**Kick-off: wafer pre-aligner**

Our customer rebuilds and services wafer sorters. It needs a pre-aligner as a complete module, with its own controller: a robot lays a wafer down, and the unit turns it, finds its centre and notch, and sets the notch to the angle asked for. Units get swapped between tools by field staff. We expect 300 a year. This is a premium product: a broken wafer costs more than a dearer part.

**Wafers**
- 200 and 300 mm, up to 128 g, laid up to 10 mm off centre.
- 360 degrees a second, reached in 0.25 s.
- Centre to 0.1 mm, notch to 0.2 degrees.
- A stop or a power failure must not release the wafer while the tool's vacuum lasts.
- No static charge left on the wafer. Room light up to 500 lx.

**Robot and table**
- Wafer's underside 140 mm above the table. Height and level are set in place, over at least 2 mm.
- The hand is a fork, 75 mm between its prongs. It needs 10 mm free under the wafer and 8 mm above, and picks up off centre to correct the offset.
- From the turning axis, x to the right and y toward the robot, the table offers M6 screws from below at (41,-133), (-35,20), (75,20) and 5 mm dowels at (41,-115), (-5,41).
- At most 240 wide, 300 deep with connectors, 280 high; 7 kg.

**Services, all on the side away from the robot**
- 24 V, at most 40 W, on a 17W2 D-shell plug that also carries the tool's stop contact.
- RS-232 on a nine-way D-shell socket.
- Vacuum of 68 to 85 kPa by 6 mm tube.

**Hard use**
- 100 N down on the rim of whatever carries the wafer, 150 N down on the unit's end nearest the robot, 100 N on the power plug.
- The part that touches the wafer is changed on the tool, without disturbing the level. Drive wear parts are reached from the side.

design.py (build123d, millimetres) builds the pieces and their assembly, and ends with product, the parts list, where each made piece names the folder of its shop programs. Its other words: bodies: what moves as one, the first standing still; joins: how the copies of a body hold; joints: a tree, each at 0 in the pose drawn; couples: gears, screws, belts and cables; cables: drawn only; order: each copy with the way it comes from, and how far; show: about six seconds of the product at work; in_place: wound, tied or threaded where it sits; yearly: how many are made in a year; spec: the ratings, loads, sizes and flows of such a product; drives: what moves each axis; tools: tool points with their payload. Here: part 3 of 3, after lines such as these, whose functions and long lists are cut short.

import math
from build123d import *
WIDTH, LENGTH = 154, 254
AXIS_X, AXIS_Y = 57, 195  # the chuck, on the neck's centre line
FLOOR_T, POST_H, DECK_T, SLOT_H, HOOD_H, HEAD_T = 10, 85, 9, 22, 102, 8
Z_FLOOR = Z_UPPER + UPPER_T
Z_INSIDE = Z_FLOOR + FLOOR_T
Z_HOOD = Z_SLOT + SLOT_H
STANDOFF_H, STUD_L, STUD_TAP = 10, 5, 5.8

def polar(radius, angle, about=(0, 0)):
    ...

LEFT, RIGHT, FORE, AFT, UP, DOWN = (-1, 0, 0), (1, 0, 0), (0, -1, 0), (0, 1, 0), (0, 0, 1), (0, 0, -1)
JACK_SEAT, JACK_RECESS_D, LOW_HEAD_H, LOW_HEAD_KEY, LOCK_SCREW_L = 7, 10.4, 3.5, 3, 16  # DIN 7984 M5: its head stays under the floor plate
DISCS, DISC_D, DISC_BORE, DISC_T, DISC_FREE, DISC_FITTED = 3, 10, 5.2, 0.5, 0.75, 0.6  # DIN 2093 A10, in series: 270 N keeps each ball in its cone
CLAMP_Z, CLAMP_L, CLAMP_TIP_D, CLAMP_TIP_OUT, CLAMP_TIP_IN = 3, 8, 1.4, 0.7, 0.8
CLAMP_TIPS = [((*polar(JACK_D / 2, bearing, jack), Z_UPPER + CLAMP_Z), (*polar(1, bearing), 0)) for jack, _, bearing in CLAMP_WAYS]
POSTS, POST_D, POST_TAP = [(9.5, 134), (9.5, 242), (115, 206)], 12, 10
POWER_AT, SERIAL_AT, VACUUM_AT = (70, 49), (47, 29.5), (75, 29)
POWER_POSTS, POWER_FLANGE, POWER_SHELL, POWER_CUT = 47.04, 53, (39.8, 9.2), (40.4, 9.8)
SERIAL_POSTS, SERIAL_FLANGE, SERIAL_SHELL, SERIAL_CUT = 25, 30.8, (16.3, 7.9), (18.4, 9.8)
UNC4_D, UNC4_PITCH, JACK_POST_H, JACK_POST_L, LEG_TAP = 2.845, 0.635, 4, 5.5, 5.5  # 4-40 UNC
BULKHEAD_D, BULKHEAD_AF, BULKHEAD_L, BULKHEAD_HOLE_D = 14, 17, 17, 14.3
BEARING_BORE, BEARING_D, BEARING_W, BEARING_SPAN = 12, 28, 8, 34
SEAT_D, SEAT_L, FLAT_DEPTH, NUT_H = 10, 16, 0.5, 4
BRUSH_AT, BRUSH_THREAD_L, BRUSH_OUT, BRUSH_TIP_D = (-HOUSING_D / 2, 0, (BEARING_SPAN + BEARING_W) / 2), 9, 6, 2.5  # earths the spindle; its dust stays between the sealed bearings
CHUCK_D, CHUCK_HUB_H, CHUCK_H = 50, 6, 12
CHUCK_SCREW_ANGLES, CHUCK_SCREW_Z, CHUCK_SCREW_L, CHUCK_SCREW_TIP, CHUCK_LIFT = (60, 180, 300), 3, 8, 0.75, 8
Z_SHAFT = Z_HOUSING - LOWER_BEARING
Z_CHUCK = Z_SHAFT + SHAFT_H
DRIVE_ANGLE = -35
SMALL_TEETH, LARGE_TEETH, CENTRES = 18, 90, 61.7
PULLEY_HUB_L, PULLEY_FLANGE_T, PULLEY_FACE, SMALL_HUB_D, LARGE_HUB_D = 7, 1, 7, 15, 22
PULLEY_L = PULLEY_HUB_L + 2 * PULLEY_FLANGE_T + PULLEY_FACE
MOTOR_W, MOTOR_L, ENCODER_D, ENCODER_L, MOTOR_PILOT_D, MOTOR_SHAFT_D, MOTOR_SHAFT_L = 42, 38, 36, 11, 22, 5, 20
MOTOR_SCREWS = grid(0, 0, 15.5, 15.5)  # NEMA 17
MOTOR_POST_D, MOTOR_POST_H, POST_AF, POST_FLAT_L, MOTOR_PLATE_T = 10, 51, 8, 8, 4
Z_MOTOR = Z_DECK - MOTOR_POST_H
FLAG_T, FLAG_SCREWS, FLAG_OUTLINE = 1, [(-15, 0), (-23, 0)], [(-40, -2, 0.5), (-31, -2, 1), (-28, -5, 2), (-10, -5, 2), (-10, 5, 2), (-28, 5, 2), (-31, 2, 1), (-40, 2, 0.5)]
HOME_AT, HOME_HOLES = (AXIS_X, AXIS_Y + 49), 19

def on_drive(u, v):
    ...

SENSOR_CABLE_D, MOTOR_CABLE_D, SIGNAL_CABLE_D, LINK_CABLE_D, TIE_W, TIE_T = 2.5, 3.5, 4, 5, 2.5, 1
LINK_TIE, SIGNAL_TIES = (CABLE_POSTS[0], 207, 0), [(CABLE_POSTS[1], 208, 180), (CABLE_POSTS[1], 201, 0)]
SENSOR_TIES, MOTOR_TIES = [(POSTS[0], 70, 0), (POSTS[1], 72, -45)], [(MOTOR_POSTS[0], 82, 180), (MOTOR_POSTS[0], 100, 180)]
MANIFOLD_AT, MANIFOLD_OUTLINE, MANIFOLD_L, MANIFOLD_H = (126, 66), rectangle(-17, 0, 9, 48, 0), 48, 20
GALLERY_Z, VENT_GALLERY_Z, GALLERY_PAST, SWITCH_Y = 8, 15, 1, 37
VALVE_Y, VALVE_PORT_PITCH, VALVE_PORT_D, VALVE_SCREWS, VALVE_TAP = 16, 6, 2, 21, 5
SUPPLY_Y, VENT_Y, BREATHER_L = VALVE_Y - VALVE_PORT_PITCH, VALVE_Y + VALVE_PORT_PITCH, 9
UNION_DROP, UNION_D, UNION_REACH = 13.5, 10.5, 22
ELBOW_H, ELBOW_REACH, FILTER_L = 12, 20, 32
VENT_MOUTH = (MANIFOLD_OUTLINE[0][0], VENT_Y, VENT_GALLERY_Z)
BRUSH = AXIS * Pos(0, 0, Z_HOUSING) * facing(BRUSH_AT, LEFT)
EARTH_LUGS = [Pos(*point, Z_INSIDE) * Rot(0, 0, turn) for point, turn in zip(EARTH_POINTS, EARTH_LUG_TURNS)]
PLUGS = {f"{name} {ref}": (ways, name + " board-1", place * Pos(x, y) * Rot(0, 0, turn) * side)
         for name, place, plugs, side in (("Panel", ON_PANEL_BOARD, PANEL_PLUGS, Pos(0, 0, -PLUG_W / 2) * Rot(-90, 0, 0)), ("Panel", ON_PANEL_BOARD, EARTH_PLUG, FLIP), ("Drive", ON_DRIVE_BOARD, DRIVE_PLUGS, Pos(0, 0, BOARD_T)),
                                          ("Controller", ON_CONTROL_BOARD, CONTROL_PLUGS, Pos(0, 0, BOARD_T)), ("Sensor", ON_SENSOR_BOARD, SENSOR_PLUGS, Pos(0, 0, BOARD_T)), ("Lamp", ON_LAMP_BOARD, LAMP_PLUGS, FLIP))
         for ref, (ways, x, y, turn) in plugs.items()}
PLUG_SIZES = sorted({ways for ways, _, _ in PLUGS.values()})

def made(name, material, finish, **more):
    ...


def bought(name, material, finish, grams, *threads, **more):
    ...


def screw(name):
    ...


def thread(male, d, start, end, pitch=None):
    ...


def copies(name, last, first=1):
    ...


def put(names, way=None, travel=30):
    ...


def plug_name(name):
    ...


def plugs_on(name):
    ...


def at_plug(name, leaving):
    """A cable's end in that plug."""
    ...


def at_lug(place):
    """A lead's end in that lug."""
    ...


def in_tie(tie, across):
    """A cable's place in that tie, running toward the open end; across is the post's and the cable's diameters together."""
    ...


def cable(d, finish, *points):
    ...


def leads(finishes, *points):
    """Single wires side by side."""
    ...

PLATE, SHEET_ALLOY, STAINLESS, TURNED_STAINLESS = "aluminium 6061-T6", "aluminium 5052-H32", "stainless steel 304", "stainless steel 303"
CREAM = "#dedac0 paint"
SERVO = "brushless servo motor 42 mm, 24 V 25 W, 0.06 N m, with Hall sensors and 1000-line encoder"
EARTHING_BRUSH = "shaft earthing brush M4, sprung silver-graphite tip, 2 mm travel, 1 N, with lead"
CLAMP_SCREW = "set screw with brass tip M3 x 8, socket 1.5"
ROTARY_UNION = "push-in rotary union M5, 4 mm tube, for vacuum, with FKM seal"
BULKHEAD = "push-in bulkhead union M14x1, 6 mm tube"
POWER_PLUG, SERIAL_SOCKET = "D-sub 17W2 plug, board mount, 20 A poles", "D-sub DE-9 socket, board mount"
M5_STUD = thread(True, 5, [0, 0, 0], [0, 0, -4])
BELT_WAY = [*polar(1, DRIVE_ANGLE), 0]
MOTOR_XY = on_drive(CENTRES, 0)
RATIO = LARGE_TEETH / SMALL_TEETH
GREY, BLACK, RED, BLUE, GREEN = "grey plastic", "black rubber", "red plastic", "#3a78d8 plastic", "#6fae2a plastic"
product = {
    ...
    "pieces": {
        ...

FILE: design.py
        **made("Motor post", PLATE, "aluminium"),
        **made("Pull post", PLATE, "aluminium"),
        **made("Cable post", PLATE, "aluminium", folder="motor_post"),
        **made("Union fork", PLATE, "aluminium"),
        **made("Heat block", PLATE, "aluminium"),
        **made("Manifold", PLATE, "aluminium"),
        **made("Head plate", PLATE, "aluminium"),
        **made("Head liner", SHEET_ALLOY, CREAM),
        **made("Lens tube", PLATE, "black anodised aluminium"),
        **made("Neck cover", STAINLESS, "stainless steel"),
        **made("End panel", STAINLESS, "stainless steel"),
        **made("Left cover", SHEET_ALLOY, CREAM),
        **made("Right cover", SHEET_ALLOY, CREAM),
        **made("Hood front", SHEET_ALLOY, CREAM),
        **made("Hood top", SHEET_ALLOY, CREAM),
        **made("Panel board", "FR4", "green plastic"),
        **made("Drive board", "FR4", "green plastic"),
        **made("Sensor board", "FR4", "green plastic"),
        **made("Controller board", "FR4", "green plastic"),
        **made("Lamp board", "FR4", "green plastic"),
        **{name: screw("ISO10642 M3x8") for name in ("Panel screw", "Cover screw", "Hood screw", "Liner screw", "Neck screw", "Motor screw")},
        **{name: screw("ISO4762 M3x6") for name in ("Board screw", "Lamp screw", "Flag screw", "Earth screw")},
        **{name: screw("ISO4762 M3x8") for name in ("Cap screw", "Sensor screw")},
        "Post screw": screw("ISO4762 M4x12"),
        "Pull screw": screw("ISO4762 M3x20"),
        "Tension screw": bought("hex flange screw M4 x 12, A2", "stainless steel", "stainless steel", 2.3, thread(True, 4, [0, 0, 0], [0, 0, -12])),
        "Lock screw": bought("low-head socket screw M5 x 16, DIN 7984, A2", "stainless steel", "stainless steel", 3.4, thread(True, 5, [0, 0, 0], [0, 0, -LOCK_SCREW_L])),
        "Base screw": screw("ISO4762 M4x16"),
        "Column screw": screw("ISO4762 M6x16"),
        "Head screw": screw("ISO4762 M5x20"),
        **{name: screw("ISO10642 M4x16") for name in ("Deck screw", "Cable post screw")},
        "Chuck screw": bought("cone-point set screw M3 x 8, ISO 4027, A2, with locking patch", "stainless steel", "stainless steel", 0.3, thread(True, 3, [0, 0, 0], [0, 0, -CHUCK_SCREW_L])),
        **{name: screw("ISO4762 M3x10") for name in ("Tube screw", "Fork screw", "Block screw")},
        "Manifold screw": screw("ISO4762 M4x25"),
        "Valve screw": screw("ISO4762 M2x12"),
        "Set screw": screw("ISO4026 M3x5"),
        "Clamp screw": bought(CLAMP_SCREW, "steel, 45H", "black steel", 0.28, thread(True, 3, [0, 0, CLAMP_TIP_OUT], [0, 0, CLAMP_L])),
        "Clamp tip": bought(CLAMP_SCREW, "brass", "brass", 0.02),
        "Disc spring": bought("disc spring DIN 2093 A, 10 x 5.2 x 0.5, 325 N", "spring steel", "blackened steel", 0.22, flexible=True),
        "Hood rest": bought("weld pin 4 x 8, ISO 13918 UT, AlMg3", SHEET_ALLOY, "aluminium", 0.3),
        "Earth lug": bought("bare crimp ring terminal M3, 0.5 to 1.5 mm2", "copper", "tin", 0.4),
        "Brush holder": bought(EARTHING_BRUSH, "brass", "brass", 1.7, thread(True, 4, [0, 0, 0], [0, 0, -BRUSH_THREAD_L])),
        "Brush tip": bought(EARTHING_BRUSH, "graphite", "dark grey plastic", 0.1),
        "Dowel": {"bought": "ISO2338 4x10"},
        "Bearing outer ring": {"bought": "BEARING 6001"},
        "Bearing inner ring": {"bought": "BEARING 6001"},
        "O-ring": {"bought": "ORING 6x1.5", "material": "rubber FKM"},
        "Wave washer": bought("wave spring washer for bearing 6001, 27.6 x 23 x 0.3, free height 2.5, 40 N at 1.4", "spring steel", "bright steel", 0.4, flexible=True),
        "Shaft nut": bought("slotted lock nut KM1, M12x1", "steel", "bright steel", 7, thread(False, BEARING_BORE, [0, 0, 0], [0, 0, NUT_H], 1)),
        "Standoff": bought("male-female hexagon standoff M3 x 10 + 5, brass", "brass", "brass", 2.2, thread(True, 3, [0, 0, 0], [0, 0, -STUD_L]), thread(False, 3, [0, 0, STANDOFF_H], [0, 0, STANDOFF_H - 6])),
        "Large pulley": bought("timing pulley GT2, 90 teeth, 6 mm belt, bore 10, two M3 face holes to order", "aluminium 6061", "aluminium", 64, thread(False, 3, [LARGE_HUB_D / 2, 0, PULLEY_HUB_L / 2], [SEAT_D / 2, 0, PULLEY_HUB_L / 2]),
                               *[thread(False, 3, [x, y, PULLEY_L], [x, y, PULLEY_HUB_L]) for x, y in FLAG_SCREWS]),
        "Small pulley": bought("timing pulley GT2, 18 teeth, 6 mm belt, bore 5", "aluminium 6061", "aluminium", 5, thread(False, 3, [SMALL_HUB_D / 2, 0, PULLEY_HUB_L / 2], [MOTOR_SHAFT_D / 2, 0, PULLEY_HUB_L / 2])),
        "Belt": bought("timing belt round-tooth 2 mm, 6 wide, endless, 240 long, 120 teeth, antistatic", "rubber", "black rubber", 1.8, flexible=True),
        "Motor": bought(SERVO, "steel", "black paint", 215, *[thread(False, 3, [x, y, 0], [x, y, 5]) for x, y in MOTOR_SCREWS]),
        "Encoder": bought(SERVO, "pbt", "dark grey plastic", 15),
        "Motor rotor": bought(SERVO, "steel", "bright steel", 60),
        "Union stud": bought(ROTARY_UNION, "brass", "nickel", 3, M5_STUD),
        "Union body": bought(ROTARY_UNION, "pbt", "white plastic", 5),
        "Gap pad": bought("thermal gap pad 15 x 15 x 1.5, 3 W/mK, adhesive on one side", "silicone", "light grey plastic", 0.9),
        "Home sensor": bought("slot photosensor 5 mm, 5 to 24 V, NPN", "pbt", "black plastic", 3),
        "Valve": bought("3/2 solenoid valve 10 mm, normally open, 100% duty, base mounted with gasket, for vacuum, 24 V 1 W", "pbt", "light grey plastic", 15),
        "Vacuum switch": bought("vacuum switch M5, 0 to -100 kPa, 24 V, NPN", "stainless steel", "dark grey plastic", 9, M5_STUD),
        "Breather": bought("sintered bronze breather M5", "brass", "brass", 2.5, M5_STUD),
        "Inlet elbow": bought("push-in elbow M5, 6 mm tube, swivelling", "pbt", "black plastic", 6, M5_STUD),
        "Filter": bought("in-line vacuum filter 5 micron, M5 to 4 mm tube", "pbt", "white plastic", 5, M5_STUD),
        "Bulkhead": bought(BULKHEAD, "brass", "#9a6a34 brass", 22, thread(True, BULKHEAD_D, [0, 0, 0], [0, 0, -BULKHEAD_L], 1)),
        "Bulkhead collar": bought(BULKHEAD, "pom", "#1f4fc8 plastic", 0.6),
        "Bulkhead nut": bought("hex lock nut M14x1, 17 across flats", "brass", "brass", 3, thread(False, BULKHEAD_D, [0, 0, 0], [0, 0, 4], 1)),

        "Power shell": bought(POWER_PLUG, "steel", "nickel", 8, *[thread(False, UNC4_D, [side * POWER_POSTS / 2, 0, 0], [side * POWER_POSTS / 2, 0, -LEG_TAP], UNC4_PITCH) for side in (-1, 1)]),
        "Power contacts": bought(POWER_PLUG, "brass", "gold", 7),
        "Serial shell": bought(SERIAL_SOCKET, "steel", "nickel", 4, *[thread(False, UNC4_D, [side * SERIAL_POSTS / 2, 0, 0], [side * SERIAL_POSTS / 2, 0, -LEG_TAP], UNC4_PITCH) for side in (-1, 1)]),
        "Serial insert": bought(SERIAL_SOCKET, "pbt", "grey plastic", 2.5),
        "Jack post": bought("D-sub jack post 4-40", "brass", "brass", 0.7, thread(True, UNC4_D, [0, 0, 0], [0, 0, -JACK_POST_L], UNC4_PITCH)),
        **{f"Plug {ways}-way": bought(f"JST XH connector, {ways} ways, 3 A, header with keyed plug", "PA6", "white plastic", round(0.2 * ways, 1)) for ways in PLUG_SIZES},
        **{name: bought("nylon double-loop cable tie 2.5 x 120", "PA6", "white plastic", 0.2, flexible=True) for name in ("Sensor cable tie", "Motor cable tie", "Link cable tie", "Signal cable tie")},
        # At 360 degrees a second it reads the edge every 0.15 degrees, 0.4 on a 300 mm wafer's rim: six readings in the notch, and twelve at the usual half speed
        "Line sensor": bought("CMOS linear image sensor S13496, 4096 pixels of 7 micron, 10 MHz, 2387 lines a second, 5 V", "pbt", "dark grey plastic", 2.7),
        "Pinhole": bought("pinhole aperture 0.5 mm, in a blackened stainless disc 9.5 x 0.1", "stainless steel", "blackened steel", 0.06),
        "Diffuser": bought("opal diffusing glass disc 9.5 x 1, passes 30%", "glass", "white glass", 0.18),
        "Lens": bought("singlet lens 30 mm, plano-convex, f 60 mm, glass", "glass", "clear", 7),
        "Window": bought("optical window 90 x 14 x 1.1, red filter glass, passes from 610 nm", "glass", "#8a1c1c glass", 3.4),
    },
    "bodies": {
        "frame": ["Floor plate-1"],
        "spindle": ["Shaft-1", "Chuck-1", *copies("Chuck screw", 3), "O-ring-1", *copies("Bearing inner ring", 2), "Bearing spacer-1", "Shaft nut-1", "Large pulley-1", "Set screw-1", "Home flag-1", *copies("Flag screw", 2), "Union stud-1"],
        "rotor": ["Motor rotor-1", "Small pulley-1", "Set screw-2"],
    },
    "joins": [
        ["Hood top-1", "Hood front-1", "weld"],  # TIG, dressed flush before painting
        *[[pin, "Hood top-1", "weld"] for pin in copies("Hood rest", 2)], *[[pin, "Hood front-1", "weld"] for pin in copies("Hood rest", 4, 3)],  # by capacitor discharge, which leaves no mark outside
        ["Dowel-1", "Floor plate-1", "press"], ["Dowel-2", "Floor plate-1", "press"], ["Dowel-3", "Column-1", "press"], ["Dowel-4", "Column-1", "press"], ["Dowel-5", "Corner post-1", "press"],
        ["Window-1", "Deck-1", "glue"], ["Window-2", "Head plate-1", "glue"], ["Lens-1", "Lens tube-1", "glue"], ["Lens-2", "Lens tube-2", "glue"], *[[f"{disc}-{k}", f"Lens tube-{k}", "glue"] for disc in ("Pinhole", "Diffuser") for k in (1, 2)],
        *[[f"Sensor cable tie-{k}", f"Deck post-{k}", "tie"] for k in (1, 2)], *[[tie, "Motor post-1", "tie"] for tie in copies("Motor cable tie", 2)],
        ["Link cable tie-1", "Cable post-1", "tie"], *[[tie, "Cable post-2", "tie"] for tie in copies("Signal cable tie", 2)],
        # Medium thread-locker on the screws and the nut that turn with the spindle and the motor
        ["Set screw-1", "Large pulley-1", "glue"], ["Set screw-2", "Small pulley-1", "glue"], ["Shaft nut-1", "Shaft-1", "glue"],
        *[[name, "Large pulley-1", "glue"] for name in copies("Flag screw", 2)],
        *[[name, "Lower base-1", "glue"] for name in copies("Lock screw", 3)],  # thread-locker too: each is turned a good half turn past the touch, and stays so
        ["Gap pad-1", "Heat block-1", "glue"],  # by its adhesive side
        ["Power contacts-1", "Power shell-1", "crimp"], ["Serial insert-1", "Serial shell-1", "crimp"],  # as bought: the shell is swaged round its insert
        ["Power shell-1", "Panel board-1", "solder"], ["Serial shell-1", "Panel board-1", "solder"],
        *[[chip, "Sensor board-1", "solder"] for chip in copies("Line sensor", 2)],
        *[[plug_name(name), on, "solder"] for name, (_, on, _) in PLUGS.items()],
    ],
    "joints": [
        {"name": "chuck", "type": "hinge", "on": "frame", "moves": "spindle", "at": [AXIS_X, AXIS_Y, Z_CHUCK], "axis": UP},
        {"name": "motor", "type": "hinge", "on": "frame", "moves": "rotor", "at": [*MOTOR_XY, Z_MOTOR], "axis": UP},
    ],
    "couples": [{"follows": "motor", "drive": "chuck", "ratio": RATIO, "between": ["Small pulley-1", "Large pulley-1"], "belt": "Belt-1"}],
    # 0.06 N m rated, and 0.085 at the 2.5 A limit, through 5:1; 4,000 counts a motor turn give 0.018 degrees at the chuck
    "drives": [{"joint": "chuck", "by": ["Motor-1", "Motor rotor-1"], "rated": 0.25, "peak": 0.4, "speed": 360, "brake": False}],
    "tools": [{"on": "Chuck-1", "at": [AXIS_X, AXIS_Y, Z_CHUCK + CHUCK_H], "payload_kg": 0.128}],
    # Rails: 24 V 3 A from the host on the power plug's poles, through a plug-in 3 A fuse and a polarity diode on the panel board; the surge diode lies behind both.
    #   Motor 24 V 2.5 A: from there through the host's stop button (power plug pins 1 and 2) to the drive board's bridge; a stop cuts this rail alone.
    #   Auxiliary 24 V 1 A, through a fuse of its own: valve, vacuum switch, panel lamps and the drive board's step-down converter.
    #   5 V 1 A from that converter: encoder, Hall sensors, home sensor, line sensors. 3.3 V 0.3 A from the controller's regulator: logic, lamps.
    # Motor: DRV8312 bridge (3.5 A, 6.5 A peak), which limits each pulse to 2.5 A by itself, drive J3. Encoder and Hall sensors: drive J4, on to the controller. Home sensor: drive J5.
    # Valve: MOSFET with diode, drive J6; its coil releases the wafer, so a stop, a reset, a blown fuse or loss of 24 V leaves it held. Vacuum switch: drive J7.
    # Line sensors: sensor J1 to controller J3, each with its edge to a timer and its video to an ADC input. Lamps, 50 mA: controller J4.
    # RS-232, panel lamps and reset: panel J3 to controller J1. No brake, no fan.
    # Earth: power plug pins 8 and 9 and both shells, panel J5, lug 1, floor plate; 0 V joins it through 1 megohm. Wafer, chuck, shaft, spacer, brush, lug 2, floor plate.
    "cables": [
        cable(SIGNAL_CABLE_D, GREY, at_plug("Panel J3", True), ((60, 14.5, 110), UP), ((60, 14.5, 165), UP), ((72, 16, 193), (1, 0.3, 1.2)), in_tie(SIGNAL_TIES[0], MOTOR_POST_D + SIGNAL_CABLE_D), ((92, 116, 208), (0, 1, -0.1)), at_plug("Controller J1", False)),
        cable(LINK_CABLE_D, GREY, at_plug("Drive J2", True), ((20, 58, 82), (1, -1.2, 0.6)), ((39, 32, 90), (0.5, -1, 0.3)), ((45, 14.5, 115), UP), ((45, 14.5, 165), UP), ((36, 18, 192), (-1, 0.6, 1.4)), in_tie(LINK_TIE, MOTOR_POST_D + LINK_CABLE_D), ((40, 116, 210), (0.6, 1, -0.3)), at_plug("Controller J2", False)),
        cable(SIGNAL_CABLE_D, BLACK, at_plug("Sensor J1", True), ((63, 44, 76), (0.3, -1, 0)), ((70, 17, 98), (0.05, -0.35, 1)), ((70, 14.5, 118), UP), ((70, 14.5, 163), UP), ((82, 16, 187), (1, 0.3, 1)), in_tie(SIGNAL_TIES[1], MOTOR_POST_D + SIGNAL_CABLE_D), ((121, 141, 206), (0.2, 1, -0.1)), at_plug("Controller J3", False)),
        *leads((RED, BLACK, BLUE), at_plug("Lamp J1", True), ((70, 120, 244), (1, 0.2, 0)), ((105, 132, 222), (0.7, 0.2, -1)), at_plug("Controller J4", False)),
        cable(3.5, RED, at_plug("Panel J4", True), ((31.5, 26, 84), AFT), ((32, 39, 70), DOWN), at_plug("Drive J1", False)),
        cable(MOTOR_CABLE_D, BLACK, at_plug("Drive J3", True), ((63, 119, 77), (0.7, 1, 0.6)), in_tie(MOTOR_TIES[0], MOTOR_POST_D + MOTOR_CABLE_D), ((70.5, 161, 82), AFT), ((77.5, 172.5, 82), (1, 0.5, 0)), ((*on_drive(CENTRES - MOTOR_W / 2, 0), 82), BELT_WAY)),
        cable(MOTOR_CABLE_D, GREY, at_plug("Drive J4", True), ((52, 123, 93), (1, 0.1, 0.5)), in_tie(MOTOR_TIES[1], MOTOR_POST_D + MOTOR_CABLE_D), ((69.5, 159, 104), (0, 1, 0.35)), ((76, 170, 108), (1, 0.55, 0.15)), ((*on_drive(CENTRES - MOTOR_W / 2, -3), 109.5), BELT_WAY)),
        cable(SENSOR_CABLE_D, BLACK, at_plug("Drive J5", True), in_tie(SENSOR_TIES[0], POST_D + SENSOR_CABLE_D), ((8, 205, 70), AFT), in_tie(SENSOR_TIES[1], POST_D + SENSOR_CABLE_D), ((42, 244, 74), RIGHT), ((HOME_AT[0], HOME_AT[1], Z_INSIDE + STANDOFF_H + 16), DOWN)),
        *leads((RED, BLACK), at_plug("Drive J6", True), ((68, 56, 70), (1, 0.4, 0.4)), ((112, 77, 96), (1, 0.4, 0.1)), ((MANIFOLD_AT[0], MANIFOLD_AT[1] + VALVE_Y, Z_INSIDE + MANIFOLD_H + 27), DOWN)),
        cable(SENSOR_CABLE_D, BLACK, at_plug("Drive J7", True), ((68, 73, 70), (1, 0.5, 0.4)), ((112, 96, 91), (1, 0.5, 0.1)), ((MANIFOLD_AT[0], MANIFOLD_AT[1] + SWITCH_Y, Z_INSIDE + MANIFOLD_H + 22), DOWN)),
        cable(1.7, GREEN, at_plug("Panel J5", True), ((62, 28, 38.5), RIGHT), at_lug(EARTH_LUGS[0])),
        cable(1.7, GREEN, (tuple((BRUSH * Pos(0, 0, BRUSH_OUT)).position), LEFT), ((14, 202, 80), (-0.2, 0.3, -1)), ((11, 210, 50), (-0.2, 0.2, -1)), at_lug(EARTH_LUGS[1])),
        # Polyurethane vacuum tubes: bulkhead to manifold, and filter to rotary union
        cable(6, BLUE, ((VACUUM_AT[0], BULKHEAD_L, Z_FLOOR + VACUUM_AT[1]), AFT), ((MANIFOLD_AT[0] - ELBOW_REACH, MANIFOLD_AT[1] - ELBOW_H, Z_INSIDE + GALLERY_Z), RIGHT)),
        cable(4, BLUE, ((MANIFOLD_AT[0], MANIFOLD_AT[1] + MANIFOLD_L + FILTER_L, Z_INSIDE + GALLERY_Z), AFT), ((AXIS_X + UNION_REACH, AXIS_Y, Z_SHAFT - UNION_DROP), LEFT)),
    ],
    "order": [
        put("Floor plate-1"),
        put(copies("Dowel", 2), UP),
        put(["Column-1", "Corner post-1", *copies("Deck post", 3)], UP),
        put([*copies("Column screw", 3), *copies("Post screw", 3)], DOWN),  # the posts' screws are tightened once the deck has centred them
        put(copies("Dowel", 5, 3), UP),
        {"group": "manifold", "steps": [put("Manifold-1"), put("Inlet elbow-1", FORE), put("Filter-1", AFT), put("Breather-1", LEFT), put("Vacuum switch-1", UP), put("Valve-1", UP), put(copies("Valve screw", 2), UP)]},
        put("@manifold", UP, 130),
        put([*copies("Manifold screw", 2), *copies("Standoff", 6), "Union fork-1", "Heat block-1", *copies("Earth lug", 2)], UP),
        put(["Fork screw-1", "Block screw-1", "Gap pad-1", *copies("Earth screw", 2)], UP),
        {"group": "drive board", "steps": [put("Drive board-1"), put(plugs_on("Drive"), UP)]},
        put("@drive board", UP, 130),
        put("Home sensor-1", UP),
        put([*copies("Board screw", 4), *copies("Sensor screw", 2)], UP),
        {"group": "deck", "steps": [
            put("Deck-1"),
            put("Window-1", UP),
            {"group": "spindle", "steps": [  # built standing on its flange; the shaft's shoulder centres the cap, and the housing's bore the wave washer
                put("Shaft-1"), put("Bearing cap-1", DOWN, 80), put(["Bearing outer ring-1", "Bearing inner ring-1"], DOWN, 80), put("Bearing spacer-1", DOWN, 70), put("Spindle housing-1", DOWN, 80), put(copies("Cap screw", 3), UP),
                put("Wave washer-1", DOWN, 40), put(["Bearing outer ring-2", "Bearing inner ring-2"], DOWN, 40), put("Shaft nut-1", DOWN), put(["Brush holder-1", "Brush tip-1"], LEFT),
                put("Large pulley-1", DOWN), put("Set screw-1", BELT_WAY), put(["Union stud-1", "Union body-1"], DOWN), put("Home flag-1", DOWN), put(copies("Flag screw", 2), DOWN)]},
            put("@spindle", DOWN),
            put([*copies("Motor post", 4), "Pull post-1", *copies("Standoff", 10, 7)], DOWN),
            put(copies("Deck screw", 14, 6), UP),
            {"group": "motor", "steps": [put(["Motor-1", "Encoder-1", "Motor rotor-1"]), put("Motor plate-1", DOWN), put(copies("Motor screw", 4), DOWN), put("Small pulley-1", DOWN), put("Set screw-2", BELT_WAY)]},
            put("@motor", DOWN, 60),
            put(copies("Tension screw", 4), DOWN),  # left slack until the belt is pulled tight; in service a ring spanner reaches them from the side
            {"put": ["Belt-1"], "in_place": "wound"},
            put("Pull screw-1", BELT_WAY),
            {"group": "sensor board", "steps": [put("Sensor board-1"), put(copies("Line sensor", 2), UP), put(plugs_on("Sensor"), DOWN)]},
            put("@sensor board", DOWN),
            put(copies("Board screw", 8, 5), DOWN)]},
        put("@deck", UP, 130),
        put([*copies("Deck screw", 5), "O-ring-1"], UP),
        {"put": [*copies("Sensor cable tie", 2), *copies("Motor cable tie", 2)], "in_place": "tied"},
        put("Neck cover-1", UP, 40),
        put("Neck screw-1", LEFT),
        put("Neck screw-2", RIGHT),
        {"group": "head", "steps": [
            put("Head plate-1"), put(copies("Cable post", 2), UP), put([*copies("Cable post screw", 2), "Window-2"], DOWN), put("Head liner-1", DOWN), put(copies("Liner screw", 6), DOWN),
            *[step for k in (1, 2) for step in ({"group": f"lens {k}", "steps": [put(f"Lens tube-{k}"), put(f"Lens-{k}", DOWN), put(f"Pinhole-{k}", UP), put(f"Diffuser-{k}", UP)]}, put(f"@lens {k}", UP))],
            put([*copies("Tube screw", 4), *copies("Standoff", 14, 11)], UP),
            {"group": "lamp board", "steps": [put("Lamp board-1"), put(plugs_on("Lamp"), UP)]},
            put("@lamp board", UP),
            {"group": "controller", "steps": [put("Controller board-1"), put(plugs_on("Controller"), UP)]},
            put("@controller", UP, 70),
            put([*copies("Lamp screw", 4), *copies("Board screw", 12, 9)], UP)]},
        put("@head", UP),
        put(copies("Head screw", 2), UP),
        {"put": ["Link cable tie-1", *copies("Signal cable tie", 2)], "in_place": "tied"},
        {"group": "panel", "steps": [
            put("End panel-1"), put(["Bulkhead-1", "Bulkhead collar-1"], FORE), put("Bulkhead nut-1", AFT),
            {"group": "panel board", "steps": [put("Panel board-1"), put(["Power shell-1", "Power contacts-1"], FORE), put(["Serial shell-1", "Serial insert-1"], FORE), put(plugs_on("Panel"), AFT)]},
            put("@panel board", AFT, 90), put(copies("Jack post", 4), FORE)]},
        put("@panel", FORE, 90),
        put("Left cover-1", LEFT, 90),
        put("Right cover-1", RIGHT, 90),
        put([*copies("Panel screw", 2), *copies("Cover screw", 2)], LEFT),
        put([*copies("Panel screw", 4, 3), *copies("Cover screw", 6, 5)], RIGHT),
        put(copies("Panel screw", 6, 5), FORE),
        put([*copies("Cover screw", 4, 3), *copies("Cover screw", 8, 7)], AFT),
        {"group": "hood", "steps": [
            {"group": "hood top", "steps": [put("Hood top-1"), put(copies("Hood rest", 2), RIGHT)]},
            put("Hood front-1"), put(copies("Hood rest", 4, 3), LEFT), put("@hood top", [-1, 0, 1])]},
        put("@hood", UP, 110),
        put(copies("Hood screw", 2), LEFT),
        put(copies("Hood screw", 4, 3), RIGHT),
        {"put": ["Chuck-1"], "path": [[0, 0, CHUCK_LIFT], [0, 100, 0]]},  # through the slot, as in service
        *[put(f"Chuck screw-{k}", [*polar(1, DRIVE_ANGLE + angle), 0], 15) for k, angle in enumerate(CHUCK_SCREW_ANGLES, 1)],
        {"group": "base", "steps": [
            put("Upper base-1"),
            put(copies("Levelling bush", 3), DOWN),
            put("Lower base-1", DOWN), *[put(copies("Disc spring", 3 * k + 3, 3 * k + 1), UP) for k in range(DISCS)], put(copies("Lock screw", 3), UP)]},
        put("@base", DOWN),
        put(copies("Base screw", 3), DOWN, 40),
        *[put([f"Clamp screw-{k}", f"Clamp tip-{k}"], way, 15) for k, (_, way) in enumerate(CLAMP_TIPS, 1)],  # tightened last, once the chuck is level
    ],
    # One alignment: home, a full turn to scan the edge, the turn that sets the notch, and back for the next wafer
    "show": [{"move": {"chuck": 30}, "seconds": 0.5}, {"move": {"chuck": 390}, "seconds": 2, "steady": True}, {"move": {"chuck": 255}, "seconds": 1.3}, {"move": {"chuck": 0}, "seconds": 2.2}],
    "spec": {
        "size": [None, None, Z_HOOD + HOOD_H],
        "grams": 6000,
        "volts": 24,
        "watts": 40,
        "flows": [{"of": "air", "bar": 0.8, "in": [AXIS_X + UNION_REACH - 2, AXIS_Y, Z_SHAFT - UNION_DROP], "out": [AXIS_X, AXIS_Y, Z_CHUCK + CHUCK_H - 1.5], "bore": 2},
                  # The hold: with the valve off, the host's vacuum reaches the filter
                  {"of": "air", "bar": 0.8, "in": [MANIFOLD_AT[0] - ELBOW_REACH + 2, MANIFOLD_AT[1] - ELBOW_H, Z_INSIDE + GALLERY_Z], "out": [MANIFOLD_AT[0], MANIFOLD_AT[1] + MANIFOLD_L + FILTER_L - 2, Z_INSIDE + GALLERY_Z], "bore": 1.5},
                  # The release: air comes in by the breather, up to the valve's vent port
                  {"of": "air", "bar": 0.8, "in": [MANIFOLD_AT[0] + VENT_MOUTH[0] - BREATHER_L + 2, MANIFOLD_AT[1] + VENT_Y, Z_INSIDE + VENT_GALLERY_Z], "out": [MANIFOLD_AT[0], MANIFOLD_AT[1] + VENT_Y, Z_INSIDE + MANIFOLD_H + 2], "bore": 1.5}],
        # A hand on the chuck's rim, a hand on the hood's free end, and a plug pushed home
        "loads": [{"on": "Chuck-1", "newtons": 100, "way": DOWN, "at": [AXIS_X - CHUCK_D / 2 + 1, AXIS_Y, Z_CHUCK + CHUCK_H]}, {"on": "Hood top-1", "newtons": 150, "way": DOWN, "at": [WIDTH / 2, LENGTH - 10, Z_HOOD + HOOD_H]},
                  {"on": "Power shell-1", "newtons": 100, "way": AFT}],
    },
}
